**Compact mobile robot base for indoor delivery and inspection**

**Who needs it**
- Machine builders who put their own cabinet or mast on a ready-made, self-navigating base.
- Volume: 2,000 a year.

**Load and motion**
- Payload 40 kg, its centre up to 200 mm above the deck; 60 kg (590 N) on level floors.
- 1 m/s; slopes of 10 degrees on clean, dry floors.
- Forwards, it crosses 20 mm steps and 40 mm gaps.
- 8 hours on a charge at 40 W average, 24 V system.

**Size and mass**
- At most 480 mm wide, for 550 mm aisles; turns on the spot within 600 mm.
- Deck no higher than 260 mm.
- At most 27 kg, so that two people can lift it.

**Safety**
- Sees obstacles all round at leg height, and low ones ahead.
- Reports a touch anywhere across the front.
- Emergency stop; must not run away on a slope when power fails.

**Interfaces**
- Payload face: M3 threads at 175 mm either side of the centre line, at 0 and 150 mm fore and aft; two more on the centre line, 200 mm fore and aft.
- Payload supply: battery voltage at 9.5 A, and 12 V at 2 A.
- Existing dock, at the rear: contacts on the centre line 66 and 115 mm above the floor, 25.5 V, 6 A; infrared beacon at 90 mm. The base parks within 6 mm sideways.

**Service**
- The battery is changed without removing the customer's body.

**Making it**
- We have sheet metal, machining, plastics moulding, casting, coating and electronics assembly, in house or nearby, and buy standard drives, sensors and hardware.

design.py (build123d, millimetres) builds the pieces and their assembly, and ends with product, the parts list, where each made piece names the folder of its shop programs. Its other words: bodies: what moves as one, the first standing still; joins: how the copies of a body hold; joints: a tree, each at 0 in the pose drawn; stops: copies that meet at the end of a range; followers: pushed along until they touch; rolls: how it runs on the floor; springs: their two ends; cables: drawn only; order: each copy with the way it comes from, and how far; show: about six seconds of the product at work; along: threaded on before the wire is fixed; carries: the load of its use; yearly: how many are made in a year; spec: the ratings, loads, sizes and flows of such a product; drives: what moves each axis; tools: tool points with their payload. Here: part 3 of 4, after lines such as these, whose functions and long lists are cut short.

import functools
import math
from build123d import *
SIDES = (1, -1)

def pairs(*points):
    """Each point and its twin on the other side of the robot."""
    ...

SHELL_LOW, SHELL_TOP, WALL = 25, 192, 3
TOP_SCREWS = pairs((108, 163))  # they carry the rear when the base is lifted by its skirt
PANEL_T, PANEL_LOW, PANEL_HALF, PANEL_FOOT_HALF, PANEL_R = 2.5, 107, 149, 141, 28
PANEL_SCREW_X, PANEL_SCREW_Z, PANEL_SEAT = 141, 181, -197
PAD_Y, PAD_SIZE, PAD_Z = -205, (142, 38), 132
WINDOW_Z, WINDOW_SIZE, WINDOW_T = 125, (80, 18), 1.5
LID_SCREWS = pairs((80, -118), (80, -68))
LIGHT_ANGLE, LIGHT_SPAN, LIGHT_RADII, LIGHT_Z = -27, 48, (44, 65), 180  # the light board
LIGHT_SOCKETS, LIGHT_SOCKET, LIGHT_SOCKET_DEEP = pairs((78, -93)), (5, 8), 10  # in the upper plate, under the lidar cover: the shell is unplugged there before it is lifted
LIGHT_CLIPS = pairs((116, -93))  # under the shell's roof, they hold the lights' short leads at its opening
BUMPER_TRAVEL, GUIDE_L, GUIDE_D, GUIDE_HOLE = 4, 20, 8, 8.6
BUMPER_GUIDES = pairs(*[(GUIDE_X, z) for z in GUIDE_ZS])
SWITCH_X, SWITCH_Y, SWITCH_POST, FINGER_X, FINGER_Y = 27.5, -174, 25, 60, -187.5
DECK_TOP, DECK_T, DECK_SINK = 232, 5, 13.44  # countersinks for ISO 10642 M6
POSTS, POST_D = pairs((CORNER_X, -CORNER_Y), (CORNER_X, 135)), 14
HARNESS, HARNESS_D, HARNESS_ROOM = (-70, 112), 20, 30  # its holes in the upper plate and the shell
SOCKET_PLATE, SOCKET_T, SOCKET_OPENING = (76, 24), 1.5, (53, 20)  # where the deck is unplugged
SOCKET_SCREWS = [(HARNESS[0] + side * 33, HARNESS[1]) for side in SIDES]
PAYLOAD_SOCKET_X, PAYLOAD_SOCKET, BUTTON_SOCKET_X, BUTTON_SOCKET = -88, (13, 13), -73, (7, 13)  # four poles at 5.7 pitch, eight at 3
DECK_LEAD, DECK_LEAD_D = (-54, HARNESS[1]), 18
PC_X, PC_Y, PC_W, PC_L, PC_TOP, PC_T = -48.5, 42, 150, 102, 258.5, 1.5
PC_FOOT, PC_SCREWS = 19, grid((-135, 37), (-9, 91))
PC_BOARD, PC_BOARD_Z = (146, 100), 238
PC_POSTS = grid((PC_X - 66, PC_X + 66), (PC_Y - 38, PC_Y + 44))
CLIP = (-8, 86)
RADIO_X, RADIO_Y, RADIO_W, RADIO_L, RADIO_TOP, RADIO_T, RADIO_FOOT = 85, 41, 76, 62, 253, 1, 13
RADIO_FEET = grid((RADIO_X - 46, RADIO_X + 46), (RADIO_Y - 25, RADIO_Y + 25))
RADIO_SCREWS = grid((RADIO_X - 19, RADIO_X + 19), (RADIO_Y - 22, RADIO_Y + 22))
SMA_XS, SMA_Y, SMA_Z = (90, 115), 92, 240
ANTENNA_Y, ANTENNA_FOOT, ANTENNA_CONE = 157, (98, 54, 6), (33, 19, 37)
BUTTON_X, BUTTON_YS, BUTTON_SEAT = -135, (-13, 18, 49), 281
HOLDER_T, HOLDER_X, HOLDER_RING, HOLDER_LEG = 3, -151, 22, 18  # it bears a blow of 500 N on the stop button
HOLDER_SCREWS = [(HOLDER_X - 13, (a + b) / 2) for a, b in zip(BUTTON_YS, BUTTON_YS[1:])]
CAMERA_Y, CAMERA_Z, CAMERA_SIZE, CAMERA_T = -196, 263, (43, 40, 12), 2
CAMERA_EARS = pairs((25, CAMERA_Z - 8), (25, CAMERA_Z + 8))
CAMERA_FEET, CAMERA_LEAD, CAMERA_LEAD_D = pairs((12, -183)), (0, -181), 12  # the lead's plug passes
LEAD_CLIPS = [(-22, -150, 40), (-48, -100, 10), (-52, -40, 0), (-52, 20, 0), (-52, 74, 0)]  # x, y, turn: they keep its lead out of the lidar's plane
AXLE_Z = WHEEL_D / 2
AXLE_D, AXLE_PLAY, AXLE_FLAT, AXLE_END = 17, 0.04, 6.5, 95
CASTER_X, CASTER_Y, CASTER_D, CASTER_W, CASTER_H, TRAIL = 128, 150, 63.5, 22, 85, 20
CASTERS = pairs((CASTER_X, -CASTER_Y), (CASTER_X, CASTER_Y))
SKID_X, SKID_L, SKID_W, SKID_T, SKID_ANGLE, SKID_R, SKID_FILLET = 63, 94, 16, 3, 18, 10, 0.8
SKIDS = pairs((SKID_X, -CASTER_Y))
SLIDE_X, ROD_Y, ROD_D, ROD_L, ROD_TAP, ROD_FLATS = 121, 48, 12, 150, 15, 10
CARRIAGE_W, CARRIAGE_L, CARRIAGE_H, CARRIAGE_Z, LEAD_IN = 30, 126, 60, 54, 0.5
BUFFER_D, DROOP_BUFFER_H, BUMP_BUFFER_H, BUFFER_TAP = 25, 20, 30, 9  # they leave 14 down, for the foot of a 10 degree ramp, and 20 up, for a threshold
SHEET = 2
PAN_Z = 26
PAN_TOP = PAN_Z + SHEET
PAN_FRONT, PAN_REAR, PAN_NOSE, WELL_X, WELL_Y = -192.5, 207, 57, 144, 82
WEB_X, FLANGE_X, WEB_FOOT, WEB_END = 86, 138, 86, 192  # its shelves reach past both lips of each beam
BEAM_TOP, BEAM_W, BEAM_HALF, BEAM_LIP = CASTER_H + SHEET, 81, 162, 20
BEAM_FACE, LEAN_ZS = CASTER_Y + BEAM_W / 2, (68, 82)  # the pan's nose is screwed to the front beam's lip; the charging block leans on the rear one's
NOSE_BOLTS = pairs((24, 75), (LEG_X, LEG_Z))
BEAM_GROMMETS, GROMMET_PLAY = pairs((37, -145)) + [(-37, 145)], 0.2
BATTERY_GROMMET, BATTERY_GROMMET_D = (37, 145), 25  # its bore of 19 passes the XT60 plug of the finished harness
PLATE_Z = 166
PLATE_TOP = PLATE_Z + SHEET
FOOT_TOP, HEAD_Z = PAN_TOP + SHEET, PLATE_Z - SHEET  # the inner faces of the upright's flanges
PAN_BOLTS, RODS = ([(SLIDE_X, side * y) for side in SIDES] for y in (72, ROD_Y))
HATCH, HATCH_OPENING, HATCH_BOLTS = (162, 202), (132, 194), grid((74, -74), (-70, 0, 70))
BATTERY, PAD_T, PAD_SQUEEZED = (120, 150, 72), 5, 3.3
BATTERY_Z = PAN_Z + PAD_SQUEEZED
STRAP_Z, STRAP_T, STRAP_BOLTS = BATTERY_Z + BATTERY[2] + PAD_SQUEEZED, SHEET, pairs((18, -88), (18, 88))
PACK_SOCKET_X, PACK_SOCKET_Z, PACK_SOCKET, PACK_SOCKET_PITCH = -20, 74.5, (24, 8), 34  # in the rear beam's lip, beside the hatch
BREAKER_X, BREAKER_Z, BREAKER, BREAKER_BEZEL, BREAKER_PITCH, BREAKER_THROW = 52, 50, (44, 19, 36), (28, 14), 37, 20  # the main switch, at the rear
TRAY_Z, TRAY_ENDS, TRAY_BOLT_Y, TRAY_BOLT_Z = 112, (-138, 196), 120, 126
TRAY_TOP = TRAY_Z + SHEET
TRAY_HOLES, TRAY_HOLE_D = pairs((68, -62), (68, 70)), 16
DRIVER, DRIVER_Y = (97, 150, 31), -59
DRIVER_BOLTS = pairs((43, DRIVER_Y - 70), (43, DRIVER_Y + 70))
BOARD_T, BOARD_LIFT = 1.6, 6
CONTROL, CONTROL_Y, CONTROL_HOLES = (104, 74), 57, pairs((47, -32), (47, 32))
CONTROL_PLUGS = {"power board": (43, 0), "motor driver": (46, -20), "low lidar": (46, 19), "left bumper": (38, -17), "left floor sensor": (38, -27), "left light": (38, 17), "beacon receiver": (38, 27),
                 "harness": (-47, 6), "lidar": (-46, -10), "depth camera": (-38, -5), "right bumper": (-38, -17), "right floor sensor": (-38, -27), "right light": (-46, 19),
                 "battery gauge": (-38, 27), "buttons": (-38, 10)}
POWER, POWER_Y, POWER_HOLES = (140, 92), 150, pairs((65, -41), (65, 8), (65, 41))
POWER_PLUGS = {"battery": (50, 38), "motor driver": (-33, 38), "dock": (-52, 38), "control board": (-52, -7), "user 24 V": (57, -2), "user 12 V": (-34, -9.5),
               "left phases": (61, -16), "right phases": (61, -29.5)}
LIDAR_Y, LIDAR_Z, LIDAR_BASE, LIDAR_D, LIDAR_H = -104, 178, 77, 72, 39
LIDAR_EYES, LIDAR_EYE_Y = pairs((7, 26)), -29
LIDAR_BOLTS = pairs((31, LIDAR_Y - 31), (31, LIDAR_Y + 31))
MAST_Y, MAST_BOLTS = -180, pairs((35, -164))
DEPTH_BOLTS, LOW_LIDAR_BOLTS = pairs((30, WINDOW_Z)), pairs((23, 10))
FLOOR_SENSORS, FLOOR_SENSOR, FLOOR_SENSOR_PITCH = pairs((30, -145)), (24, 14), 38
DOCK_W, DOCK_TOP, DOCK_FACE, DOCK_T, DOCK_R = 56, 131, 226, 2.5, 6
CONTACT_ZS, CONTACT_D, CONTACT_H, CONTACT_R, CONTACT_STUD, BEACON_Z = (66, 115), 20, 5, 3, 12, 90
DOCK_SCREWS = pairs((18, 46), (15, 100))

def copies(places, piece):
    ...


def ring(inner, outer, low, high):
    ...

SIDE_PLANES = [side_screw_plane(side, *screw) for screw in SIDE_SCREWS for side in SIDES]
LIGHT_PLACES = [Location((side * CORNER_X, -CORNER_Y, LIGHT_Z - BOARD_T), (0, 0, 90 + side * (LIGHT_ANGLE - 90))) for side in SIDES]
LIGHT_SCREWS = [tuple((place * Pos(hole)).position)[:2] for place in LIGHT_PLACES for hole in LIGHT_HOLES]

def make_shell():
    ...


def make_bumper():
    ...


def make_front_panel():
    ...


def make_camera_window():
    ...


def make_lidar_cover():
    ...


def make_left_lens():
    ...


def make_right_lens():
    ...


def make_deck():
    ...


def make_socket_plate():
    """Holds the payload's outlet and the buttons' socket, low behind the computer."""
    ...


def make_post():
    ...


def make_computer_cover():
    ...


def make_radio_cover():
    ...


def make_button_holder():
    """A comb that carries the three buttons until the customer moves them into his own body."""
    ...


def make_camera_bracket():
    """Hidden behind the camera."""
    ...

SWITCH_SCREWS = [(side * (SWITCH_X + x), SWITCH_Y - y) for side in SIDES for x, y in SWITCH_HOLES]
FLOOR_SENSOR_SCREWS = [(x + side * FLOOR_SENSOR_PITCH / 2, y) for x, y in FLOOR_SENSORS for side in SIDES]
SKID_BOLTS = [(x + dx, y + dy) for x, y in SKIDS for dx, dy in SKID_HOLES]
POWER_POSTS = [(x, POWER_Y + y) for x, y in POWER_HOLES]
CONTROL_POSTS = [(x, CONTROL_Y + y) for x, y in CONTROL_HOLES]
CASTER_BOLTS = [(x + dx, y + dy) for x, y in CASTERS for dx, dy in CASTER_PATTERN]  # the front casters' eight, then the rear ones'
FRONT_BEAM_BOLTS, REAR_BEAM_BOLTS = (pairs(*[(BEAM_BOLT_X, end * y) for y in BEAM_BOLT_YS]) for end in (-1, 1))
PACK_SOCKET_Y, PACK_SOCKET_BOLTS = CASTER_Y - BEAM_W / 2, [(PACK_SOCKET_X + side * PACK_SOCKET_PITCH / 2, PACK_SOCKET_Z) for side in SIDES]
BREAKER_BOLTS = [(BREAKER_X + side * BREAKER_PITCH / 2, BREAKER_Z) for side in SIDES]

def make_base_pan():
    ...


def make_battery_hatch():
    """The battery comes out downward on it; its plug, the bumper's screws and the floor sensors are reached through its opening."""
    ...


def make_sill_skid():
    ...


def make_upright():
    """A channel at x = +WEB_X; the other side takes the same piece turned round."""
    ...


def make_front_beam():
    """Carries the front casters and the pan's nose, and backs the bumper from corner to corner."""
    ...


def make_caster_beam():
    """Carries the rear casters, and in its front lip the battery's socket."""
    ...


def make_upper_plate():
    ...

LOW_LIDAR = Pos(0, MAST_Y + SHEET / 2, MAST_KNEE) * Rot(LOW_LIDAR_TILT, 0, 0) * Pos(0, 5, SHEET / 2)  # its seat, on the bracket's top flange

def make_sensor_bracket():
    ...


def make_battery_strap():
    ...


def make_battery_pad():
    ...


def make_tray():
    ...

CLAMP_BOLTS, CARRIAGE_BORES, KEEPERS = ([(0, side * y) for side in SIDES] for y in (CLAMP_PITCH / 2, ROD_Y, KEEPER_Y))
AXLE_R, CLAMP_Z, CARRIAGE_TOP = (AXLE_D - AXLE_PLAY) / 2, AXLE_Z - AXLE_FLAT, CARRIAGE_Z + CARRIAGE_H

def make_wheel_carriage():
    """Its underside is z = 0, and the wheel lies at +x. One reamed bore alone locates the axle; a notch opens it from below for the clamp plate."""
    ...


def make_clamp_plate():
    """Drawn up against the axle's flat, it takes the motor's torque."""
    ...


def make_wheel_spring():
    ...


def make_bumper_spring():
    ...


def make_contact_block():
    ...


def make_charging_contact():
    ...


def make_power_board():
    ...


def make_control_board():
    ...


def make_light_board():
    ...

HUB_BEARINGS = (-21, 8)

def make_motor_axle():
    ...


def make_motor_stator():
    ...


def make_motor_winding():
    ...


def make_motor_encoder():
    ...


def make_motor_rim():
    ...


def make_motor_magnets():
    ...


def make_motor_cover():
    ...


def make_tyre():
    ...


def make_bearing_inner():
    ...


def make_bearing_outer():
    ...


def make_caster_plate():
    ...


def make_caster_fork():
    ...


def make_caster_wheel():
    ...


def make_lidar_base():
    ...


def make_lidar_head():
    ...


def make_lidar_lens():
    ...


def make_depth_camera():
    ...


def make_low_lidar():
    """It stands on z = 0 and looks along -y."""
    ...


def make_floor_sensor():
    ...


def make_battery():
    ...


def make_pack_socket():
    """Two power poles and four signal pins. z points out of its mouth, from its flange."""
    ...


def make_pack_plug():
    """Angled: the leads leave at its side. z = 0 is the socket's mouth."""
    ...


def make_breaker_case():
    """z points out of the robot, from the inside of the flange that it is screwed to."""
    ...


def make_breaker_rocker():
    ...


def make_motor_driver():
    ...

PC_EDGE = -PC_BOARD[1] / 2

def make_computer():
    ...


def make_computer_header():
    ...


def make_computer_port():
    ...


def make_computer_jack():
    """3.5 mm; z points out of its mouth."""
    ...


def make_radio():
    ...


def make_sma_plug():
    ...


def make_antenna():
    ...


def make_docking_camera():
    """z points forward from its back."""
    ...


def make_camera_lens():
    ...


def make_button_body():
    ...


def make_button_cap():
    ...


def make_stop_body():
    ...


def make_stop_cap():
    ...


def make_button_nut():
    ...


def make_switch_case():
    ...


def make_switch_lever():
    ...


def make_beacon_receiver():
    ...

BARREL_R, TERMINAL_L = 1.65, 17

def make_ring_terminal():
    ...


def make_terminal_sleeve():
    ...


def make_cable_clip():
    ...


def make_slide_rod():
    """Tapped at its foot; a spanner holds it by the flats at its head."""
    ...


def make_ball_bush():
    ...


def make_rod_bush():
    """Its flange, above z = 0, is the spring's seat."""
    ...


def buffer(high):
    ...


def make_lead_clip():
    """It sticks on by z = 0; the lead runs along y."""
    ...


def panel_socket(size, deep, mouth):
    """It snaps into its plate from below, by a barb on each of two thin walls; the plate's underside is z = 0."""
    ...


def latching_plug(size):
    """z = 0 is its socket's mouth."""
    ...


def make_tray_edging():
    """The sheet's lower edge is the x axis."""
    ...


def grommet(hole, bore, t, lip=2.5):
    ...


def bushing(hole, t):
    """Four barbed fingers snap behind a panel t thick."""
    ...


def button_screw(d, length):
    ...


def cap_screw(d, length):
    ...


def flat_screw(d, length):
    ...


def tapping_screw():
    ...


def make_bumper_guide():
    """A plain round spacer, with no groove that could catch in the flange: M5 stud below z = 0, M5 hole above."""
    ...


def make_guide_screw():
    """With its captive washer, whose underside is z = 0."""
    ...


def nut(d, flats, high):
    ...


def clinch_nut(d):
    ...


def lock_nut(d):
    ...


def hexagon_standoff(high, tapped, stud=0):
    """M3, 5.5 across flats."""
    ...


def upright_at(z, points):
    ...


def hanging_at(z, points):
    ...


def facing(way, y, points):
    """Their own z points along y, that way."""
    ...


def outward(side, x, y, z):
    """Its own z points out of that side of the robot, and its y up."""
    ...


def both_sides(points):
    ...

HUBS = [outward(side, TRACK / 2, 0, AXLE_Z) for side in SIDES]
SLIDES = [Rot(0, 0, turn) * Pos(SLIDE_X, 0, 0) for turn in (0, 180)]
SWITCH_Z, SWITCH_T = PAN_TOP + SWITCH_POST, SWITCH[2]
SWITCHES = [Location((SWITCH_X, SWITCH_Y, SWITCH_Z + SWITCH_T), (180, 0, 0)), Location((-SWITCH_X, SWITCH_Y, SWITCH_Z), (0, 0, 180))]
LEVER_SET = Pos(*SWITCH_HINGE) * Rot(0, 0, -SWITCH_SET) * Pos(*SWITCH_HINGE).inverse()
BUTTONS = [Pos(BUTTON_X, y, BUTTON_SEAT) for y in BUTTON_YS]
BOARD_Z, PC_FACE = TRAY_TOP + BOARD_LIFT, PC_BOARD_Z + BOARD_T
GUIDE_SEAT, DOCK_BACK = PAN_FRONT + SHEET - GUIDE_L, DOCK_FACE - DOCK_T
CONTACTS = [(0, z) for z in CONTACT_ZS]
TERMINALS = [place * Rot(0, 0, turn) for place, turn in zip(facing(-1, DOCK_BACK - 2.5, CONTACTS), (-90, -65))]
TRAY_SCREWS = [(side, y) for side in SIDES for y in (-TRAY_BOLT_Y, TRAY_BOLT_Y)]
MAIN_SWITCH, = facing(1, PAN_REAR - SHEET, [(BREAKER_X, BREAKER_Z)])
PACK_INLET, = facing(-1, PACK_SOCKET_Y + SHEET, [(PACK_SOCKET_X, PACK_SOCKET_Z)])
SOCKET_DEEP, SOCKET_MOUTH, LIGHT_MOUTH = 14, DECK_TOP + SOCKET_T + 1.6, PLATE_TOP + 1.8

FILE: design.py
CLIPS = [Pos(x, y, DECK_TOP - DECK_T) * Rot(0, 0, turn) * Rot(0, 180, 0) for x, y, turn in LEAD_CLIPS]
ROOF_CLIPS = [Pos(x, y, SHELL_TOP - WALL) * Rot(0, 0, math.copysign(90, x)) * Rot(0, 180, 0) for x, y in LIGHT_CLIPS]


def on_slides(places):
    return [side * place for side in SLIDES for place in places]


WHEEL_SPRINGS = on_slides(upright_at(CARRIAGE_TOP, CARRIAGE_BORES))


if __name__ == "__main__":
    assembly = Compound(children=[
        Location() * make_base_pan(),  # Base pan-1
        *copies(upright_at(PAN_TOP, HATCH_BOLTS), clinch_nut(4)),  # Hatch nut
        *copies([plane.location * Location((0, 0, -WALL - SHEET), (180, 0, 0)) for plane in SIDE_PLANES], clinch_nut(3)),  # Shell nut
        *copies(upright_at(PAN_TOP, SKID_BOLTS), clinch_nut(4)),  # Skid nut
        *copies(upright_at(PAN_Z, SKIDS), make_sill_skid()),  # Sill skid
        *copies(hanging_at(PAN_Z - SKID_T, SKID_BOLTS), button_screw(4, 8)),  # Skid screw
        *copies([Location(), Rot(0, 0, 180)], make_upright()),  # Upright
        *copies(upright_at(FOOT_TOP, both_sides(PAN_BOLTS)), clinch_nut(5)),  # Upright nut
        *copies(hanging_at(PAN_Z, both_sides(PAN_BOLTS)), button_screw(5, 8)),  # Pan screw
        Location() * make_front_beam(),  # Front beam-1
        Location() * make_caster_beam(),  # Caster beam-1
        *copies(hanging_at(CASTER_H, FRONT_BEAM_BOLTS + REAR_BEAM_BOLTS) + facing(1, SHEET - BEAM_FACE, NOSE_BOLTS), clinch_nut(5)),  # Beam nut
        *copies(upright_at(BEAM_TOP + SHEET, FRONT_BEAM_BOLTS + REAR_BEAM_BOLTS) + facing(-1, PAN_FRONT, NOSE_BOLTS), button_screw(5, 8)),  # Beam screw
        *copies(upright_at(CASTER_H, CASTERS), make_caster_plate()),  # Caster plate
        *copies(upright_at(CASTER_H, CASTERS), make_caster_fork()),  # Caster fork
        *copies([outward(1, x, y + TRAIL, CASTER_D / 2) for x, y in CASTERS], make_caster_wheel()),  # Caster wheel
        *copies(upright_at(BEAM_TOP, CASTER_BOLTS), clinch_nut(6)),  # Caster nut
        *copies(hanging_at(CASTER_H - 2, CASTER_BOLTS), button_screw(6, 8)),  # Caster screw
        *copies(upright_at(BEAM_TOP, BEAM_GROMMETS), grommet(TRAY_HOLE_D, 12, SHEET)),  # Beam grommet
        Pos(*BATTERY_GROMMET, BEAM_TOP) * grommet(BATTERY_GROMMET_D, 19, SHEET, 3),  # Battery grommet-1

        *copies(on_slides([Pos(0, 0, CARRIAGE_Z)]), make_wheel_carriage()),  # Wheel carriage
        *copies(on_slides(upright_at(CARRIAGE_Z, CARRIAGE_BORES)), make_ball_bush()),  # Ball bush
        *copies(on_slides(hanging_at(CARRIAGE_Z, KEEPERS)), make_guide_screw()),  # Keeper screw
        *copies(on_slides([Pos(0, 0, CLAMP_Z)]), make_clamp_plate()),  # Clamp plate
        *copies(on_slides(upright_at(CARRIAGE_TOP, CLAMP_BOLTS)), cap_screw(6, 50)),  # Cap screw
        *copies(on_slides(upright_at(FOOT_TOP, CARRIAGE_BORES)), make_slide_rod()),  # Slide rod
        *copies(on_slides(hanging_at(PAN_Z, CARRIAGE_BORES)), button_screw(6, 16)),  # Rod screw
        *copies(on_slides(hanging_at(HEAD_Z, CARRIAGE_BORES)), make_rod_bush()),  # Rod bush
        *copies(WHEEL_SPRINGS, make_wheel_spring()),  # Wheel spring
        *copies(on_slides(hanging_at(HEAD_Z, [(0, 0)])), buffer(BUMP_BUFFER_H)),  # Bump buffer
        *copies(on_slides([Pos(0, 0, FOOT_TOP)]), buffer(DROOP_BUFFER_H)),  # Droop buffer
        *copies(on_slides([Pos(0, 0, PLATE_Z), *hanging_at(PAN_Z, [(0, 0)])]), button_screw(6, 10)),  # Buffer screw
        *copies(HUBS, make_motor_axle()),  # Motor axle
        *copies(HUBS, make_motor_stator()),  # Motor stator
        *copies(HUBS, make_motor_winding()),  # Motor winding
        *copies(HUBS, make_motor_encoder()),  # Motor encoder
        *copies([hub * Pos(0, 0, z) for hub in HUBS for z in HUB_BEARINGS], make_bearing_inner()),  # Motor bearing inner ring
        *copies([hub * Pos(0, 0, z) for hub in HUBS for z in HUB_BEARINGS], make_bearing_outer()),  # Motor bearing outer ring
        *copies(HUBS, make_motor_rim()),  # Motor rim
        *copies(HUBS, make_motor_magnets()),  # Motor magnets
        *copies(HUBS, make_motor_cover()),  # Motor cover
        *copies(HUBS, make_tyre()),  # Tyre

        Location() * make_bumper(),  # Bumper-1
        *copies(facing(1, GUIDE_SEAT, BUMPER_GUIDES), ring(5, 6, -8, 0)),  # Bumper insert
        *copies(facing(1, GUIDE_SEAT, BUMPER_GUIDES), make_bumper_guide()),  # Bumper guide
        *copies(facing(1, PAN_FRONT + SHEET, BUMPER_GUIDES), make_guide_screw()),  # Guide screw
        *copies(facing(1, GUIDE_SEAT, BUMPER_GUIDES), make_bumper_spring()),  # Bumper spring
        *copies(SWITCHES, make_switch_case()),  # Bumper switch
        *copies([place * LEVER_SET for place in SWITCHES], make_switch_lever()),  # Switch lever

        *copies(upright_at(PAN_TOP, SWITCH_SCREWS), hexagon_standoff(SWITCH_POST, SWITCH_POST)),  # Switch standoff
        *copies(upright_at(SWITCH_Z + SWITCH_T, SWITCH_SCREWS), button_screw(3, 16)),  # Switch screw
        *copies(hanging_at(PAN_Z, SWITCH_SCREWS), button_screw(3, 6)),  # Standoff screw
        *copies(upright_at(PAN_TOP, FLOOR_SENSORS), make_floor_sensor()),  # Floor sensor
        *copies(hanging_at(PAN_Z, FLOOR_SENSOR_SCREWS), button_screw(3, 6)),  # Floor sensor screw
        Location() * make_contact_block(),  # Contact block-1
        *copies(facing(1, DOCK_FACE, CONTACTS), make_charging_contact()),  # Charging contact
        *copies(facing(-1, DOCK_BACK, CONTACTS), nut(5, 8, 2.5)),  # Contact nut
        *copies(TERMINALS, make_ring_terminal()),  # Ring terminal
        *copies(TERMINALS, make_terminal_sleeve()),  # Terminal sleeve
        *copies([place * Pos(0, 0, 0.75) for place in TERMINALS], nut(5, 8, 4.7)),  # Terminal nut
        *copies(facing(1, DOCK_FACE, [(0, BEACON_Z)]), make_beacon_receiver()),  # Beacon receiver
        *copies(facing(-1, PAN_REAR - SHEET, DOCK_SCREWS), tapping_screw()),  # Contact block screw
        MAIN_SWITCH * make_breaker_case(),  # Main switch-1
        MAIN_SWITCH * make_breaker_rocker(),  # Main switch rocker-1
        *copies(facing(1, PAN_REAR, BREAKER_BOLTS), button_screw(3, 6)),  # Main switch screw

        Location() * make_battery_hatch(),  # Battery hatch-1
        *copies(hanging_at(PAN_Z - SHEET, HATCH_BOLTS), button_screw(4, 8)),  # Hatch screw
        Pos(0, 0, BATTERY_Z) * make_battery(),  # Battery-1
        *copies([Pos(0, 0, PAN_Z), Pos(0, 0, STRAP_Z - PAD_T)], make_battery_pad()),  # Battery pad
        Location() * make_battery_strap(),  # Battery strap-1
        *copies(upright_at(PAN_Z - SHEET, STRAP_BOLTS), ring(0, 4, 0, 10)),  # Strap stud
        *copies(upright_at(PAN_Z + STRAP_T, STRAP_BOLTS), lock_nut(4)),  # Strap nut
        PACK_INLET * make_pack_socket(),  # Battery socket-1
        *copies(facing(-1, PACK_SOCKET_Y, PACK_SOCKET_BOLTS), button_screw(3, 6)),  # Battery socket screw
        PACK_INLET * Pos(0, 0, SHEET) * make_pack_plug(),  # Battery plug-1
        Pos(0, POWER_Y, BOARD_Z) * make_power_board(),  # Power board-1
        *copies(upright_at(TRAY_Z, CONTROL_POSTS + POWER_POSTS), ring(3, 4.2, 0, SHEET + BOARD_LIFT)),  # Board standoff
        *copies(upright_at(BOARD_Z + BOARD_T, CONTROL_POSTS + POWER_POSTS), button_screw(3, 6)),  # Board screw
        Location() * make_tray(),  # Tray-1
        *copies([outward(side, WEB_X - SHEET, y, TRAY_BOLT_Z) * Rot(180, 0, 0) for side, y in TRAY_SCREWS], clinch_nut(4)),  # Tray nut
        *copies([outward(side, WEB_X + SHEET, y, TRAY_BOLT_Z) for side, y in TRAY_SCREWS], button_screw(4, 8)),  # Tray screw
        *copies(upright_at(TRAY_TOP, TRAY_HOLES), grommet(TRAY_HOLE_D, 12, SHEET)),  # Tray grommet
        Pos(0, TRAY_ENDS[1], TRAY_Z) * make_tray_edging(),  # Tray edging-1
        *copies(hanging_at(TRAY_Z, DRIVER_BOLTS), clinch_nut(3)),  # Electronics nut
        Pos(0, DRIVER_Y, TRAY_TOP) * make_motor_driver(),  # Motor driver-1
        *copies(upright_at(TRAY_TOP + 3, DRIVER_BOLTS), button_screw(3, 8)),  # Driver screw
        Pos(0, CONTROL_Y, BOARD_Z) * make_control_board(),  # Control board-1

        Location() * make_sensor_bracket(),  # Sensor bracket-1
        *copies(hanging_at(CASTER_H, MAST_BOLTS), clinch_nut(4)),  # Bracket nut
        *copies(upright_at(BEAM_TOP + SHEET, MAST_BOLTS), button_screw(4, 8)),  # Bracket screw
        Pos(0, MAST_Y, WINDOW_Z) * make_depth_camera(),  # Depth camera-1
        LOW_LIDAR * make_low_lidar(),  # Low lidar-1
        *copies(facing(1, MAST_Y + SHEET, DEPTH_BOLTS) + [LOW_LIDAR * place for place in hanging_at(-SHEET, LOW_LIDAR_BOLTS)], button_screw(3, 6)),  # Sensor screw
        Location() * make_upper_plate(),  # Upper plate-1
        *copies(upright_at(PLATE_Z, LIDAR_BOLTS), ring(3, 4.2, 0, LIDAR_Z - PLATE_Z)),  # Lidar standoff
        Pos(0, LIDAR_Y, LIDAR_Z) * make_lidar_base(),  # Lidar base-1
        Pos(0, LIDAR_Y, LIDAR_Z) * make_lidar_head(),  # Lidar head-1
        *copies(facing(-1, LIDAR_Y + LIDAR_EYE_Y, [(x, LIDAR_Z + z) for x, z in LIDAR_EYES]), make_lidar_lens()),  # Lidar lens
        *copies(upright_at(LIDAR_Z + 7, LIDAR_BOLTS), button_screw(3, 12)),  # Lidar screw
        *copies(hanging_at(PLATE_Z, LID_SCREWS + TOP_SCREWS) + facing(1, PANEL_SEAT + SHEET, pairs((PANEL_SCREW_X, PANEL_SCREW_Z))), clinch_nut(3)),  # Plate nut
        Pos(*HARNESS, PLATE_TOP) * grommet(HARNESS_D, 15, SHEET),  # Harness grommet-1
        *copies(upright_at(PLATE_Z, LIGHT_SOCKETS), panel_socket(LIGHT_SOCKET, LIGHT_SOCKET_DEEP, LIGHT_MOUTH - PLATE_Z)),  # Light socket
        *copies(upright_at(PLATE_TOP, POSTS), make_post()),  # Post
        *copies(hanging_at(PLATE_Z - SHEET, POSTS), lock_nut(6)),  # Post nut

        Location() * make_shell(),  # Shell-1
        *copies([plane.location * Pos(0, 0, -0.2) for plane in SIDE_PLANES], flat_screw(3, 8)),  # Shell screw
        *copies(upright_at(PLATE_TOP + PANEL_T, TOP_SCREWS), cap_screw(3, 8)),  # Shell top screw
        Location() * make_left_lens(),  # Left lens-1
        Location() * make_right_lens(),  # Right lens-1
        *copies(LIGHT_PLACES, make_light_board()),  # Light board
        *copies(hanging_at(LIGHT_Z - BOARD_T, LIGHT_SCREWS), tapping_screw()),  # Light screw
        *copies(upright_at(LIGHT_MOUTH, LIGHT_SOCKETS), latching_plug(LIGHT_SOCKET)),  # Light plug
        Location() * make_front_panel(),  # Front panel-1
        *copies(facing(1, PAD_Y + PANEL_T, [(0, WINDOW_Z)]), make_camera_window()),  # Camera window
        *copies(facing(-1, PANEL_SEAT - 3, pairs((PANEL_SCREW_X, PANEL_SCREW_Z))), cap_screw(3, 8)),  # Panel screw
        Location() * make_lidar_cover(),  # Lidar cover-1
        *copies(upright_at(PLATE_TOP + PANEL_T, LID_SCREWS), cap_screw(3, 8)),  # Lidar cover screw

        Location() * make_deck(),  # Deck-1
        *copies(upright_at(DECK_TOP, POSTS), flat_screw(6, 16)),  # Deck screw
        Location() * make_socket_plate(),  # Socket plate-1
        *copies(upright_at(DECK_TOP + SOCKET_T, SOCKET_SCREWS), button_screw(3, 6)),  # Socket plate screw
        Pos(*DECK_LEAD, DECK_TOP + SOCKET_T) * bushing(DECK_LEAD_D, SOCKET_T),  # Deck bushing-1
        Pos(PAYLOAD_SOCKET_X, HARNESS[1], DECK_TOP) * panel_socket(PAYLOAD_SOCKET, SOCKET_DEEP, SOCKET_MOUTH - DECK_TOP),  # Payload socket-1
        Pos(BUTTON_SOCKET_X, HARNESS[1], DECK_TOP) * panel_socket(BUTTON_SOCKET, SOCKET_DEEP, SOCKET_MOUTH - DECK_TOP),  # Button socket-1
        Pos(BUTTON_SOCKET_X, HARNESS[1], SOCKET_MOUTH) * latching_plug(BUTTON_SOCKET),  # Button plug-1
        *copies(CLIPS + ROOF_CLIPS, make_lead_clip()),  # Lead clip
        *copies(upright_at(DECK_TOP, PC_POSTS), hexagon_standoff(PC_BOARD_Z - DECK_TOP, 4.5, 6)),  # Computer standoff
        Pos(PC_X, PC_Y, PC_BOARD_Z) * make_computer(),  # Computer-1
        Pos(PC_X - 53, PC_Y + PC_EDGE + 4, PC_FACE) * make_computer_header(),  # Computer header-1
        *copies([Pos(PC_X + x, PC_Y + PC_EDGE + 9, PC_FACE) for x in (-2, 43.5)], make_computer_port()),  # Computer port
        *copies(facing(-1, PC_Y + PC_EDGE + 1, [(PC_X + 31.5, PC_FACE + 4)]), make_computer_jack()),  # Computer jack
        *copies(upright_at(PC_FACE, PC_POSTS), button_screw(3, 5)),  # Computer screw
        Location() * make_computer_cover(),  # Computer cover-1
        *copies(hanging_at(PC_TOP - PC_T, [CLIP]), clinch_nut(3)),  # Cover nut
        *copies(upright_at(DECK_TOP + PC_T, PC_SCREWS), button_screw(3, 6)),  # Computer cover screw
        Pos(*CLIP, PC_TOP) * make_cable_clip(),  # Cable clip-1
        Location() * make_button_holder(),  # Button holder-1
        *copies(upright_at(DECK_TOP + HOLDER_T, HOLDER_SCREWS) + upright_at(PC_TOP + 2, [CLIP]), button_screw(3, 8)),  # Holder screw
        *copies(BUTTONS[::2], make_button_body()),  # Button body
        *copies(BUTTONS[::2], make_button_cap()),  # Button cap
        BUTTONS[1] * make_stop_body(),  # Stop body-1
        BUTTONS[1] * make_stop_cap(),  # Stop cap-1
        *copies([place * Location((0, 0, -HOLDER_T - 3), (0, 0, 30)) for place in BUTTONS[::2]], make_button_nut()),  # Button nut
        BUTTONS[1] * Location((0, 0, -HOLDER_T - 3), (0, 0, 30)) * make_button_nut(),  # Stop nut-1
        Pos(RADIO_X, RADIO_Y, DECK_TOP) * make_radio(),  # Radio-1
        *copies(facing(1, RADIO_Y + (RADIO_L - 1) / 2, [(x, SMA_Z) for x in SMA_XS]), make_sma_plug()),  # Antenna plug
        Location() * make_radio_cover(),  # Radio cover-1
        *copies(upright_at(RADIO_TOP, RADIO_SCREWS) + upright_at(DECK_TOP + RADIO_T, RADIO_FEET), button_screw(3, 6)),  # Radio screw
        Pos(0, ANTENNA_Y, DECK_TOP) * make_antenna(),  # Antenna-1
        Location((0, ANTENNA_Y, DECK_TOP - DECK_T), (180, 0, 0)) * nut(8, 13, 4),  # Antenna nut-1
        Location() * make_camera_bracket(),  # Camera bracket-1
        *copies(upright_at(DECK_TOP + CAMERA_T, CAMERA_FEET), button_screw(3, 6)),  # Camera bracket screw
        Pos(*CAMERA_LEAD, DECK_TOP + CAMERA_T) * bushing(CAMERA_LEAD_D, DECK_T + CAMERA_T),  # Lead bushing-1
        *copies(facing(-1, CAMERA_Y, [(0, CAMERA_Z)]), make_docking_camera()),  # Docking camera
        *copies(facing(-1, CAMERA_Y - CAMERA_SIZE[2] - 2.5, [(0, CAMERA_Z)]), make_camera_lens()),  # Camera lens
        *copies(facing(-1, CAMERA_Y - 2, CAMERA_EARS), cap_screw(2, 4)),  # Camera screw
    ])


# ---------------------------------------------------------------- product

def names(piece, first, last=None):
    return [f"{piece}-{k}" for k in range(first, (last or first) + 1)]


def made(name, material, finish, **more):
    return {name: dict(folder=name.lower().replace(" ", "_"), material=material, finish=finish, **more)}


def standard(size, *pieces, **more):
    return {name: dict(bought=size, **more) for name in pieces}


def unit(title, **parts):
    """The parts of one bought unit: material, finish, grams, and threads if it has any."""
    return {name.replace("_", " "): dict(zip(("material", "finish", "grams", "threads"), data), bought=title) for name, data in parts.items()}


def thread(male, d, pitch, start, end):
    return {"male": male, "d": d, "pitch": pitch, "from": start, "to": end}


TOP, BELOW, FRONT, REAR, LEFT, RIGHT = (0, 0, 1), (0, 0, -1), (0, -1, 0), (0, 1, 0), (1, 0, 0), (-1, 0, 0)


def put(what, way=None, travel=30):
    return {"put": [what] if isinstance(what, str) else what, **({"from": way, "travel": travel} if way else {})}


def group(name, *steps):
    return {"group": name, "steps": list(steps)}


def cable(d, *through, finish="black rubber"):
    """Through (point, direction) on the frame, or (body, point, direction)."""
    return {"d": d, "finish": finish, "through": [list(p) if len(p) == 3 else ["frame", *p] for p in through]}


def hinge(name, on, at, axis, **more):
    return dict(name=name, type="hinge", on=on, moves=name, at=at, axis=axis, **more)


def slide(name, at, axis, end, start=0):
    return dict(name=name, type="slide", on="frame", moves=name, at=at, axis=axis, range=[start, end])


HANDS = {"left": 1, "right": 2}
FRAME_STEEL = ("mild steel S235", "black paint")
BLACK_SCREW = dict(finish="blackened steel")
ROOF_CLIP_NAMES = names("Lead clip", len(CLIPS) + 1, len(CLIPS + ROOF_CLIPS))


def both(piece, k):
    """The two copies on the k-th side."""
    return names(piece, 2 * k - 1, 2 * k)


def motor_fixed(k):
    return [f"Motor {part}-{k}" for part in ("axle", "stator", "winding", "encoder")] + both("Motor bearing inner ring", k)


def motor_turning(k):
    return [f"Motor {part}-{k}" for part in ("rim", "magnets", "cover")] + [f"Tyre-{k}"] + both("Motor bearing outer ring", k)


def caster_steps(*numbers):
    return [step for n in numbers for step in (put([f"Caster {part}-{n}" for part in ("plate", "fork", "wheel")], BELOW, 100), put(names("Caster screw", 4 * n - 3, 4 * n), BELOW, 100))]


def drive_steps(hand, k):
    out, ends = (LEFT, (REAR, FRONT)) if k == 1 else (RIGHT, (FRONT, REAR))
    return [
        group(f"{hand} drive", put(f"Wheel carriage-{k}"), put(motor_fixed(k) + motor_turning(k), out, 60), put(f"Clamp plate-{k}", BELOW, 80), put(both("Cap screw", k), TOP, 110),
              put(both("Ball bush", k), BELOW, 120), put(both("Keeper screw", k), BELOW, 70)),
        put([f"Bump buffer-{k}", f"Droop buffer-{k}"], out, 60), put(f"Buffer screw-{2 * k - 1}", TOP), put(f"Buffer screw-{2 * k}", BELOW),
        put(f"@{hand} drive", out, 130), *[put(spring, end, 170) for spring, end in zip(both("Wheel spring", k), ends)], put(both("Slide rod", k), TOP, 160), put(both("Rod screw", k), BELOW)]


def pressed(piece, first, last, into):
    return [[copy, into, "press"] for copy in names(piece, first, last)]


def control_plug(job, high=7, dy=0, way=BELOW):
    """A cable's end on the control board, from above."""
    x, y = CONTROL_PLUGS[job]
    return (x, CONTROL_Y + y + dy, BOARD_Z + BOARD_T + high), way


def power_plug(job, high, way, dx=0):
    x, y = POWER_PLUGS[job]
    return (x + dx, POWER_Y + y, BOARD_Z + BOARD_T + high), way


def lead_from(place, at, way):
    """A cable's end on a placed piece."""
    start = (place * Pos(at)).position
    return tuple(start), tuple((place * Pos(at) * Pos(way)).position - start)


def down_to(job, z, dy=0):
    """The last stretch of a lead that comes from the front at the height z."""
    (x, y, _), _ = end = control_plug(job, dy=dy)
    return [((x, y - 18, z), (0, 1, -0.2)), end]


def to_pack(k, dz):
    """The k-th of the battery's leads, side by side: it lies in an S behind the pack, 400 long, so that the pack can be set down before it is unplugged."""
    x, y = 38 + 5 * k, BATTERY[1] / 2 + 15 + 5 * k
    return [((x, BATTERY[1] / 2, 94), REAR), ((23, y, 94), RIGHT), ((-52, y, 94), RIGHT), ((-76, y, 70), BELOW), ((-52, y, 44), LEFT), ((56, y + 3, 44), LEFT), ((72, y + 4, 60), TOP),
            ((56, y + 5, 76), RIGHT), ((PACK_SOCKET_X + PACK_SOCKET[0] / 2, 98 + 4 * k, PACK_SOCKET_Z + dz), RIGHT)]


def behind_socket(dx):
    return lead_from(PACK_INLET, (dx, 0, -14), BELOW)


def at_switch(dx, way):
    return tuple((MAIN_SWITCH * Pos(dx, 0, -BREAKER[2] - 8)).position), way


def through_beam(x, y):
    return [((x, y, BEAM_TOP - 4), TOP), ((x, y, BEAM_TOP + 1), TOP)]


def through_tray(side, job):
    """From under the tray, by a rear grommet, to the control board."""
    return [((side * 64, 85, 100), (side * 0.4, -1, 0)), ((side * 68, 70, TRAY_Z), TOP), ((side * 67, 70, 126), TOP), ((side * 53, 77, 143), (-side, 0.5, 0)), control_plug(job)]


def to_phases(side):
    """Along the tray's side to the driver's terminals."""
    return [((side * 77, -16, 134), FRONT), ((side * DRIVER[0] / 2, -44, 126), (-side, 0, -0.1))]


def riser(dx, dy, x):
    """Up through the upper plate's grommet and the shell, leaning toward x on the deck."""
    foot = HARNESS[0] + dx
    return [((foot, HARNESS[1] + dy, PLATE_Z), TOP), (((foot + x) / 2, HARNESS[1] + dy, SHELL_TOP + 2), ((x - foot) / 36, 0, 1))]


def under_socket(x, dy):
    return (x, HARNESS[1] + dy, DECK_TOP - SOCKET_DEEP), TOP


def computer_plug(dx):
    return (DECK_LEAD[0] + dx, PC_Y - PC_EDGE - 1, PC_FACE + 8), FRONT


#   battery 22.2 V (25.2 full), 25 A: pack > plug at the hatch > main switch, which is also the circuit breaker > power board J1 > back-up fuse.
#   dock 25.5 V 6 A: contacts > J3 > fuse > charge transistor > diode > pack. The controller reads the contacts' voltage, and from the pack its current,
#     charge and temperature; it opens the transistor when the pack is full, hot or cold, and before it drives off.
#   motors, the battery's voltage, 20 A peak: precharge resistor, then relay K1 > J2 > two-channel driver (18 A a phase) > both hub motors, whose leads
#     also bring back encoder and thermistor. The driver holds the wheels by torque; there is no friction brake.
#   shorting relays: K3 and K4 lie across the motors' phases (J7, J8), and only the 12 V rail holds them open. Switched off, with the breaker tripped or the pack dead,
#     the motors brake themselves: on 10 degrees the laden base creeps at 0.4 m/s, as it does under the stop button, and cannot run away.
#   stop button: one contact feeds K1's coil and the precharge, the other the driver's enable input; without it the driver shorts the phases. The controller reads both,
#     and J2 for a welded relay; after a stop it closes K1 again only on the power button. The driver's logic stays on, so the release button frees the wheels then too.
#   12 V 3 A: converter > J4 > control board > corner lights (by two plugs under the lidar cover), relay coils, driver's logic, and by the harness the computer, which feeds radio and docking camera.
#   5 V 3 A: converter on the control board > its controller; and, switched with the computer, both lidars, depth camera, floor sensors, beacon receiver.
#   user outlets, the battery's voltage at 9.5 A (15 A blade fuse; relay K2, 16 A; J5, 15 A; cores of 1.5 mm2) and 12 V 2 A (converter, 3 A blade fuse; J6, 10 A):
#     both > payload socket on the deck, 20 A.
#   off: both 12 V converters stop, the pack gives under 1 mA, and the phases are shorted. Power button, release button or dock start them; the controller then holds them on.
#   Further inputs of the control board: bumper switches (normally closed), floor sensors, beacon receiver.
POLES = ((1, "red rubber"), (-1, "black rubber"))
CABLES = [
    *[cable(6, (f"{hand} carriage", (side * AXLE_END, 0, AXLE_Z), (-side, 0, 0)), (f"{hand} carriage", (side * 72, -6, 70), (-side * 0.6, -0.5, -1)), ((side * 72, -54, 42), (0, -1, 0.3)), ((side * 72, -75, 66), TOP),
            ((side * 68, -62, 108), TOP), ((side * 68, -62, 119), TOP), ((side * 70, -86, 143), FRONT), ((side * DRIVER[0] / 2, -112, 126), (-side, -0.3, -0.6)))
      for hand, side in zip(HANDS, SIDES)],  # motors, each with a hanging loop for the travel
    cable(5, power_plug("left phases", 16, TOP), ((69, 114, 158), (0.4, -1, 0)), ((77, 72, 140), (0, -1, -0.3)), *to_phases(1)),  # from the left motor's terminals to its shorting relay
    cable(5, power_plug("right phases", 16, TOP), ((45, 108, 158), (-1, -0.5, 0)), ((0, 99, 136), (-1, 0, -0.3)), ((-56, 99, 133), RIGHT), ((-77, 78, 134), FRONT), *to_phases(-1)),  # and the right one's
    cable(4.5, *to_pack(0, 3.5), finish="red rubber"), cable(4.5, *to_pack(1, -3.5)), cable(3, *to_pack(2, 2)),  # battery: plus, minus, gauge and thermistor
    cable(4.5, behind_socket(-8), ((-12, 145, 62), (1, 0.2, -0.6)), ((24, 145, 51), LEFT), at_switch(-10, REAR), finish="red rubber"),  # to the main switch
    cable(4.5, at_switch(10, FRONT), ((50, 147, 58), (-1, 0, 0.8)), *through_beam(34, 147), ((30, 163, 103), REAR), ((22, 185, 99), (-0.3, 1, 0)), ((18, 201, 115), TOP), ((18, 201, 138), TOP),
          ((32, 194, 154), (1, -0.4, 0)), power_plug("battery", 16, BELOW, -3.6), finish="red rubber"),  # from it to the power board
    cable(4.5, behind_socket(8), ((5, 142, 70), (1, 0.1, -0.2)), ((23, 141, 66), LEFT), *through_beam(40, 143), ((47, 160, 103), (0.6, 1, 0)), ((66, 188, 99), (0.6, 1, 0)), ((76, 202, 116), (0.2, 0, 1)), ((80, 201, 138), TOP),
          ((67, 194, 154), (-1, -0.4, 0)), power_plug("battery", 16, BELOW, 3.6)),  # minus
    cable(3, behind_socket(0), ((-19, 138, 73), (0, 1, -0.2)), ((-28, 147, 72), (-1, 0, 0.1)), *through_beam(-37, 145), ((-42, 132, 101), (-0.4, -1, 0)), *through_tray(-1, "battery gauge")),  # gauge and thermistor
    *[cable(3.6, power_plug("motor driver", 16, TOP, 3.6 * pole), ((2.5 * pole - 31, 168, 159), FRONT), ((2.5 * pole - 26, 70, 160), FRONT), ((2.5 * pole - 66, 14, 143), (-0.2, -1, -0.6)),
            ((-DRIVER[0] / 2, 3 * pole - 16, 126), (1, -0.5, -0.2)), finish=colour) for pole, colour in POLES],  # driver's supply
    cable(6, power_plug("control board", 10, TOP), ((-36, 129, 153), (1, -0.9, 0)), ((27, 72, 153), (1, -0.9, 0)), control_plug("power board", 10)),  # 12 V, relay coils, switching and sensing
    cable(2.6, lead_from(TERMINALS[0], (TERMINAL_L, 0, BARREL_R), LEFT), ((0, 211, 40), FRONT), ((-18, 197, 49), (-1, -0.1, 0.3)), ((-58, 199, 70), (-0.5, 0, 1)), ((-74, 200, 128), TOP), ((-64, 194, 144), (1, -0.6, 0)),
          power_plug("dock", 10, BELOW, -2.5)),  # charging, minus
    cable(2.6, lead_from(TERMINALS[1], (TERMINAL_L, 0, BARREL_R), LEFT), ((7, 209, 86), (-0.4, -1, -0.3)), ((-10, 198, 88), (-1, 0, 0.3)), ((-33, 200, 122), TOP), ((-41, 195, 144), (-1, -0.7, 0)),
          power_plug("dock", 10, BELOW, 2.5), finish="red rubber"),  # charging, plus
    cable(3, ((0, DOCK_FACE - 9, BEACON_Z), FRONT), ((0, 186, 99), FRONT), ((12, 128, 102), (0.7, -1, 0)), *through_tray(1, "beacon receiver")),  # beacon receiver
    cable(4, ((DRIVER[0] / 2, -12, 126), LEFT), ((64, 5, 136), (0, 1, 0.6)), ((55, 25, 145), (-0.7, 1, 0)), control_plug("motor driver")),  # CAN, enable and the driver's logic supply
    cable(5, control_plug("harness", way=TOP), ((-53, 79, 147), (-0.4, 1, 0)), ((-60, 94, 148), (-0.4, 1, 0.1)), *riser(4, -1.5, DECK_LEAD[0] - 2), ((DECK_LEAD[0] - 2, HARNESS[1], 228), TOP), computer_plug(-8)),  # harness to the computer
    cable(6, power_plug("user 24 V", 10, TOP), ((38, 138, 153), (-1, -0.5, 0)), ((-49, 117, 144), RIGHT), *riser(-1, 4, PAYLOAD_SOCKET_X + 3), under_socket(PAYLOAD_SOCKET_X, 3)),  # user 24 V
    cable(3, power_plug("user 12 V", 12, TOP), ((-46, 132, 143), (-1, -0.6, -0.1)), ((-66, 121, 142), (-1, -0.7, 0.2)), *riser(-5, 0, PAYLOAD_SOCKET_X), under_socket(PAYLOAD_SOCKET_X, -3)),  # user 12 V
    cable(4, control_plug("buttons", way=TOP), ((-47, 79, 153), (-0.8, 1, 0.1)), ((-63, 95, 154), (-0.7, 1, 0)), *riser(-1, -4.5, BUTTON_SOCKET_X), under_socket(BUTTON_SOCKET_X, 0)),  # to the buttons' socket
    *[cable(2.5, ((BUTTON_SOCKET_X, HARNESS[1] + 3 * k - 4, SOCKET_MOUTH + 5), (-0.3, -0.4, 1)), ((-85 + 2 * k, 97 + 3 * k, 246), (-1, -0.3, 0)), ((-116, 99 + 3 * k, 238), RIGHT), ((-128 - 3 * k, 85, 238), FRONT),
            ((-128 - 3 * k, y + 16, 237), FRONT), ((BUTTON_X, y, BUTTON_SEAT - 36), (-0.3, -0.5, 1))) for k, y in enumerate(BUTTON_YS)],  # power, stop and release buttons
    cable(3, ((0, LIDAR_Y + LIDAR_BASE / 2, LIDAR_Z + 3), REAR), ((-14, -20, 163), (-0.5, 1, -0.4)), *down_to("lidar", 152)),  # lidar
    cable(3, ((0, MAST_Y, WINDOW_Z), REAR), ((-14, -145, 146), (-0.4, 1, 0.7)), ((-26, -115, 153), (-0.2, 1, 0)), ((-30, -40, 151), REAR), *down_to("depth camera", 151)),  # depth camera
    cable(3, lead_from(LOW_LIDAR, (0, 20, 9), REAR), ((5, -135, 173), (0.2, 1, 0)), ((14, -54, 173), (0.2, 1, 0)), ((32, -5, 160), (0.4, 1, -0.1)), *down_to("low lidar", 159)),  # low lidar
    *[cable(1.5, lead_from(place, *tab), ((side * x, y, 66), (side * lean, ahead, 0.8)), *through_beam(side * 40, k - 145), ((side * 43, k - 143, 124), (side * 0.2, 0.1, 1)), ((side * (57 + k), -112, 151), REAR),
            ((side * (57 + k), -40, 151 + k), REAR), *down_to(f"{hand} bumper", 147 + k, k))
      for hand, side, place in zip(HANDS, SIDES, SWITCHES)
      for k, tab, x, y, lean, ahead in ((1, ((-9, -16, SWITCH_T / 2), FRONT), 26, -151, 1, 0.1), (-1, ((22, 4.5, SWITCH_T / 2), LEFT), 56, -160, -0.6, 1))],  # bumper switches
    *[cable(3, ((x, y, PAN_TOP + 11), TOP), *through_beam(side * 35, -145), ((side * 38, -143, 126), (side * 0.2, 0.1, 1)), ((side * 51, -112, 150), REAR), ((side * 51, -40, 150), REAR), *down_to(f"{hand} floor sensor", 144))
      for hand, side, (x, y) in zip(HANDS, SIDES, FLOOR_SENSORS)],  # floor sensors
    *[cable(3, (tuple((place * Pos(46, 0, BOARD_T + 2)).position), (-side, 0.6, 0)), ((side * 146, -128, 181), (-side * 0.3, 1, 0)), *[lead_from(clip, (0, v, 2.8), REAR) for v in (-3, 3)],
            ((x + side * 14, y, 187), (-side, 0, 0)), ((x, y, LIGHT_MOUTH + 5), BELOW)) for side, place, clip, (x, y) in zip(SIDES, LIGHT_PLACES, ROOF_CLIPS, LIGHT_SOCKETS)],  # corner lights, to their plugs
    *[cable(3, ((x, y, PLATE_Z - LIGHT_SOCKET_DEEP), BELOW), ((x, y + 15, 141), REAR), ((side * 77, -26, 151), (-side * 0.2, 1, 0.3)), ((side * 62, 20, 163), (-side * 0.3, 1, 0)), *down_to(f"{hand} light", 163))
      for hand, side, (x, y) in zip(HANDS, SIDES, LIGHT_SOCKETS)],  # and from their sockets
    cable(3, ((0, CAMERA_Y, CAMERA_Z - 6), REAR), ((*CAMERA_LEAD, 240), BELOW), ((*CAMERA_LEAD, 228), BELOW), ((-5, -171, 217), (-0.6, 1, 0)), *[lead_from(clip, (0, y, 2.8), REAR) for clip in CLIPS for y in (-3, 3)],
          ((-50, 100, 217), REAR), ((DECK_LEAD[0] + 4, HARNESS[1], 229), TOP), computer_plug(1)),  # docking camera
    cable(3, ((54, RADIO_Y + RADIO_L / 2 - 0.5, 244), REAR), ((40, 84, 250), RIGHT), ((22, 73, 253), (-1, -0.3, 0)), ((6, 72, PC_FACE), BELOW)),  # radio
    *[cable(4, ((dx, ANTENNA_Y, DECK_TOP + ANTENNA_CONE[2] - 1), (0.3, 0, 1)), ((dx + 12, ANTENNA_Y - 2, top), (1, -0.3, -0.1)), ((x - 22, 120, 246), (1, -0.6, -0.5)), ((x, SMA_Y, SMA_Z), FRONT))
      for dx, top, x in zip((2, -2), (274, 279), SMA_XS)],  # antenna
]

product = {
    "name": "Mobile robot base",
    "yearly": 2000,
    "pieces": {
        **made("Shell", "ABS", "#f7f7f9 plastic"), **made("Bumper", "ABS", "#f7f7f9 plastic"),
        **made("Front panel", "ABS", "#4a4a50 plastic"), **made("Lidar cover", "ABS", "#1e1e21 plastic"), **made("Camera window", "acrylic", "#2b2b30 plastic"),
        **made("Left lens", "PC", "#00ffff plastic"), **made("Right lens", "PC", "#00ffff plastic"),
        **made("Deck", "aluminium 6061-T6", "#8e8e92 anodised aluminium"),
        **made("Post", "free-cutting steel 11SMnPb30", "nickel"),
        **made("Computer cover", "steel DC01", "#26262a paint"), **made("Radio cover", "steel DC01", "#3a3a3f paint"), **made("Camera bracket", "mild steel S235", "#77777b paint"),
        **made("Button holder", "stainless steel 304", "stainless steel"), **made("Socket plate", "stainless steel 304", "stainless steel"),

        **made("Base pan", *FRAME_STEEL), **made("Upright", *FRAME_STEEL), **made("Front beam", *FRAME_STEEL), **made("Caster beam", *FRAME_STEEL), **made("Upper plate", *FRAME_STEEL),
        **made("Sensor bracket", *FRAME_STEEL), **made("Battery hatch", *FRAME_STEEL), **made("Battery strap", *FRAME_STEEL),
        **made("Tray", "aluminium 5052-H32", "aluminium"), **made("Battery pad", "foam", "black foam"), **made("Sill skid", "acetal (POM)", "black plastic"),
        **made("Wheel carriage", "aluminium 6061-T6", "aluminium"), **made("Clamp plate", "aluminium 6061-T6", "aluminium"),
        **made("Wheel spring", "spring steel", "blackened steel"), **made("Bumper spring", "stainless steel 304", "stainless steel"),
        **made("Contact block", "ABS", "black plastic"), **made("Charging contact", "brass C360", "nickel"),
        **made("Power board", "FR4", "green"), **made("Control board", "FR4", "green"), **made("Light board", "FR4", "white"),

        **unit("hub motor 6.5 inch, brushless, 24 V 350 W, 6 N m, 18 N m peak, encoder 4096, IP65",
               Motor_axle=("steel", "steel", 140), Motor_stator=("electrical steel", "steel", 780), Motor_winding=("copper", "copper", 560), Motor_encoder=("FR4", "green", 15),
               Motor_bearing_inner_ring=("steel", "steel", 14), Motor_bearing_outer_ring=("steel", "steel", 26), Motor_rim=("aluminium", "black paint", 340),
               Motor_magnets=("steel", "nickel", 390), Motor_cover=("aluminium", "black paint", 146), Tyre=("rubber", "black rubber", 420)),
        **unit("swivel castor, top plate 60 x 60, 63.5 x 22 polyurethane, 50 kg",
               Caster_plate=("zinc steel", "zinc steel", 86), Caster_fork=("zinc steel", "zinc steel", 100), Caster_wheel=("polyurethane", "dark grey plastic", 60)),
        **unit("lidar scanner, time of flight, 360 degrees, 30 m, 5 V 2 W, with its motor", Lidar_base=("aluminium", "black paint", 130), Lidar_head=("PC", "black plastic", 60), Lidar_lens=("glass", "black", 0.5)),
        **unit("depth camera 80 x 20 x 20, 58.4 x 45.5 degrees, USB 5 V 2 W", Depth_camera=("aluminium", "black paint", 35, [thread(False, 3, 0.5, (x, 0, 0), (x, -6, 0)) for x, _ in DEPTH_BOLTS])),
        **unit("solid-state lidar for low obstacles, 5 V 1 W", Low_lidar=("PC", "dark grey plastic", 25, [thread(False, 3, 0.5, (x, y, 0), (x, y, 6)) for x, y in LOW_LIDAR_BOLTS])),
        **unit("magnetic floor sensor, 35 mm range, 5 V, with two M3 inserts", Floor_sensor=("PA6", "black plastic", 9, [thread(False, 3, 0.5, (side * FLOOR_SENSOR_PITCH / 2, 0, 0), (side * FLOOR_SENSOR_PITCH / 2, 0, 4.5)) for side in SIDES])),
        **unit("infrared beacon receiver, 8 mm, 5 V", Beacon_receiver=("PC", "black plastic", 2)),
        **unit("lithium-ion battery pack 6S7P, 22.2 V 18.2 Ah, with protection board, SMBus gauge and thermistor", Battery=("PVC", "blue plastic", 2600)),
        **unit("keyed connector, two poles of 40 A and four signal pins: angled plug, and panel socket with two M3 inserts", Battery_plug=("PA6", "yellow plastic", 9),
               Battery_socket=("PA6", "yellow plastic", 9, [thread(False, 3, 0.5, (side * PACK_SOCKET_PITCH / 2, 0, 0), (side * PACK_SOCKET_PITCH / 2, 0, -5)) for side in SIDES])),
        **unit("rocker switch with circuit breaker, one pole, 32 V DC 25 A, with two M3 inserts", Main_switch_rocker=("PA6", "red plastic", 2),
               Main_switch=("PA6", "black plastic", 40, [thread(False, 3, 0.5, (side * BREAKER_PITCH / 2, 0, 0), (side * BREAKER_PITCH / 2, 0, -6)) for side in SIDES])),
        **unit("snap-in panel socket, keyed, 4 poles at 5.7 pitch, 20 A", Payload_socket=("PA6", "black plastic", 4)),
        **unit("snap-in panel socket, keyed, 2 poles at 3 pitch, 5 A, with its latching plug", Light_socket=("PA6", "black plastic", 1), Light_plug=("PA6", "black plastic", 0.5)),
        **unit("snap-in panel socket, keyed, 8 poles at 3 pitch, 5 A, with its latching plug", Button_socket=("PA6", "black plastic", 2), Button_plug=("PA6", "black plastic", 1)),
        **unit("two-channel servo driver 24 V, 15 A, 30 A peak, CAN, with logic supply, enable input and dynamic braking", Motor_driver=("aluminium", "black paint", 420)),
        **unit("single-board computer 146 x 102, six cores, 12 V 8 W, with heat sink",
               Computer=("FR4", "black", 130), Computer_header=("PA6", "white plastic", 2), Computer_port=("steel", "nickel", 2), Computer_jack=("brass", "nickel", 1)),
        **unit("cellular router module, 12 V 3 W, with SMA plugs",
               Radio=("aluminium", "#2e2e32 paint", 90, [thread(False, 3, 0.5, (x - RADIO_X, y - RADIO_Y, 20), (x - RADIO_X, y - RADIO_Y, 13)) for x, y in RADIO_SCREWS]), Antenna_plug=("brass", "nickel", 4)),
        **unit("antenna, cellular and Wi-Fi, two leads, M8 stud", Antenna=("ABS", "#333337 plastic", 60, [thread(True, 8, 1.25, (0, 0, 0), (0, 0, -12))])),
        **unit("docking camera module, USB 5 V 1 W", Docking_camera=("ABS", "#3c3c41 plastic", 25), Camera_lens=("glass", "black", 1)),
        **unit("long-barrel push button, 16 mm, momentary, 24 V 3 A", Button_body=("stainless steel 304", "stainless steel", 14, [thread(True, 16, 1, (0, 0, 0), (0, 0, -22))]),
               Button_cap=("stainless steel 304", "stainless steel", 2), Button_nut=("brass", "nickel", 2, [thread(False, 16, 1, (0, 0, 0), (0, 0, 3))])),
        **unit("emergency stop button 16 mm, 20 mm head, latching, twist release, 2 NC, 3 A", Stop_body=("aluminium", "#c8161e paint", 10, [thread(True, 16, 1, (0, 0, 0), (0, 0, -22))]),
               Stop_cap=("aluminium", "#d81e24 paint", 3), Stop_nut=("aluminium", "#c8161e paint", 1, [thread(False, 16, 1, (0, 0, 0), (0, 0, 3))])),
        **unit("lever microswitch V3, long lever 50 mm, 5 A 250 V", Bumper_switch=("pbt", "black plastic", 6.1), Switch_lever=("stainless steel 304", "stainless steel", 1)),
        **unit("linear shaft 12 h6 x 150, hardened to 60 HRC, ground and chrome plated, one end tapped M6, with spanner flats",
               Slide_rod=("hardened shaft steel", "chrome", 129, [thread(False, 6, 1, (0, 0, 0), (0, 0, ROD_TAP))])),
        **unit("linear ball bush 12 x 21 x 57, long, 657 N", Ball_bush=("bearing steel", "ground steel", 80)),
        **unit("flanged plain bush 12 x 14 x 9, flange 20, plastic", Rod_bush=("filled pa6 with solid lubricant", "dark grey plastic", 0.8)),
        **unit("round male-female spacer M5, 8 x 20 + 7, stainless", Bumper_guide=("stainless steel 303", "stainless steel", 7,
               [thread(True, 5, 0.8, (0, 0, 0), (0, 0, -7)), thread(False, 5, 0.8, (0, 0, GUIDE_L), (0, 0, GUIDE_L - 11))])),
        **standard("pan head screw M5 x 10 with captive washer 15 x 1, ISO 10644", "Guide screw", "Keeper screw", material="steel", finish="zinc steel", grams=4,
                   threads=[thread(True, 5, 0.8, (0, 0, 0), (0, 0, -9))]),
        **unit("rubber buffer 25 x 30 with M6 tapped hole", Bump_buffer=("rubber", "black rubber", 25, [thread(False, 6, 1, (0, 0, 0), (0, 0, BUFFER_TAP))])),
        **unit("rubber buffer 25 x 20 with M6 tapped hole", Droop_buffer=("rubber", "black rubber", 19, [thread(False, 6, 1, (0, 0, 0), (0, 0, BUFFER_TAP))])),
        **unit("crimp ring terminal M5, red, 0.5-1.5 mm2", Ring_terminal=("copper, tinned", "tin", 0.5), Terminal_sleeve=("pvc", "red plastic", 0.08)),
        **unit("nylon P-clip 6 mm, 10 wide, M3, black", Cable_clip=("PA6", "black plastic", 1)),
        **unit("self-adhesive cable clip 12 x 12 for 3 mm, black", Lead_clip=("PA6", "black plastic", 0.3)),
        **standard("male-female hexagon standoff M3 x 6 + 6, 5.5 across flats, brass", "Computer standoff", material="brass", finish="brass", grams=1.4,
                   threads=[thread(True, 3, 0.5, (0, 0, -0.75), (0, 0, -6)), thread(False, 3, 0.5, (0, 0, 6), (0, 0, 1.5))]),
        **standard("hexagon standoff M3 x 25, female-female, 5.5 across flats, brass", "Switch standoff", material="brass", finish="brass", grams=4.3,
                   threads=[thread(False, 3, 0.5, (0, 0, z), (0, 0, SWITCH_POST / 2)) for z in (0, SWITCH_POST)]),
        **standard("rubber grommet for a 16 mm hole, 16 x 12, 2 mm panel", "Tray grommet", "Beam grommet", material="rubber", finish="black rubber", grams=1.4, flexible=True),
        **standard("rubber grommet for a 20 mm hole, 20 x 15, 2 mm panel", "Harness grommet", material="rubber", finish="black rubber", grams=2, flexible=True),
        **standard("rubber grommet for a 25 mm hole, 25 x 19, 2 mm panel", "Battery grommet", material="rubber", finish="black rubber", grams=3, flexible=True),
        **unit("grommet edging strip for a 2 mm panel, adhesive lined, cut to 162", Tray_edging=("PA6", "black plastic", 2)),
        **unit("nylon snap-in cable bushing for an 18 mm hole", Deck_bushing=("PA6", "black plastic", 0.6)),
        **unit("nylon snap-in cable bushing for a 12 mm hole", Lead_bushing=("PA6", "black plastic", 0.4)),

        # Machine screws, buffers and plain nuts take medium threadlocker; it is not listed as a join
        **standard("CLINCH M3", "Electronics nut", "Plate nut", "Cover nut", "Shell nut"), **standard("CLINCH M4", "Hatch nut", "Tray nut", "Bracket nut", "Skid nut"), **standard("STUD M4x10", "Strap stud"),
        **standard("CLINCH M5", "Upright nut", "Beam nut"), **standard("CLINCH M6", "Caster nut"),
        **standard("STANDOFF M3x8", "Board standoff"), **standard("STANDOFF M3x12", "Lidar standoff"), **standard("INSERT M5x8", "Bumper insert"),
        **standard("ISO7380 M3x6", "Floor sensor screw", "Standoff screw", "Board screw", "Sensor screw", "Computer cover screw", "Radio screw", "Camera bracket screw",
                   "Socket plate screw", "Main switch screw", "Battery socket screw", **BLACK_SCREW),
        **standard("ISO7380 M3x5", "Computer screw"), **standard("ISO7380 M3x8", "Driver screw", "Holder screw", **BLACK_SCREW), **standard("ISO7380 M3x12", "Lidar screw"), **standard("ISO7380 M3x16", "Switch screw"), **standard("ISO7380 M4x8", "Tray screw", "Bracket screw", "Hatch screw", "Skid screw"),
        **standard("ISO7380 M5x8", "Pan screw", "Beam screw"),
        **standard("ISO7380 M6x8", "Caster screw"), **standard("ISO7380 M6x10", "Buffer screw"), **standard("ISO7380 M6x16", "Rod screw"),
        **standard("ISO4762 M2x4", "Camera screw", **BLACK_SCREW), **standard("ISO4762 M3x8", "Panel screw", "Lidar cover screw", "Shell top screw", **BLACK_SCREW),
        **standard("ISO4762 M6x50", "Cap screw"), **standard("ISO10642 M3x8", "Shell screw", finish="zinc steel"), **standard("ISO10642 M6x16", "Deck screw", **BLACK_SCREW),
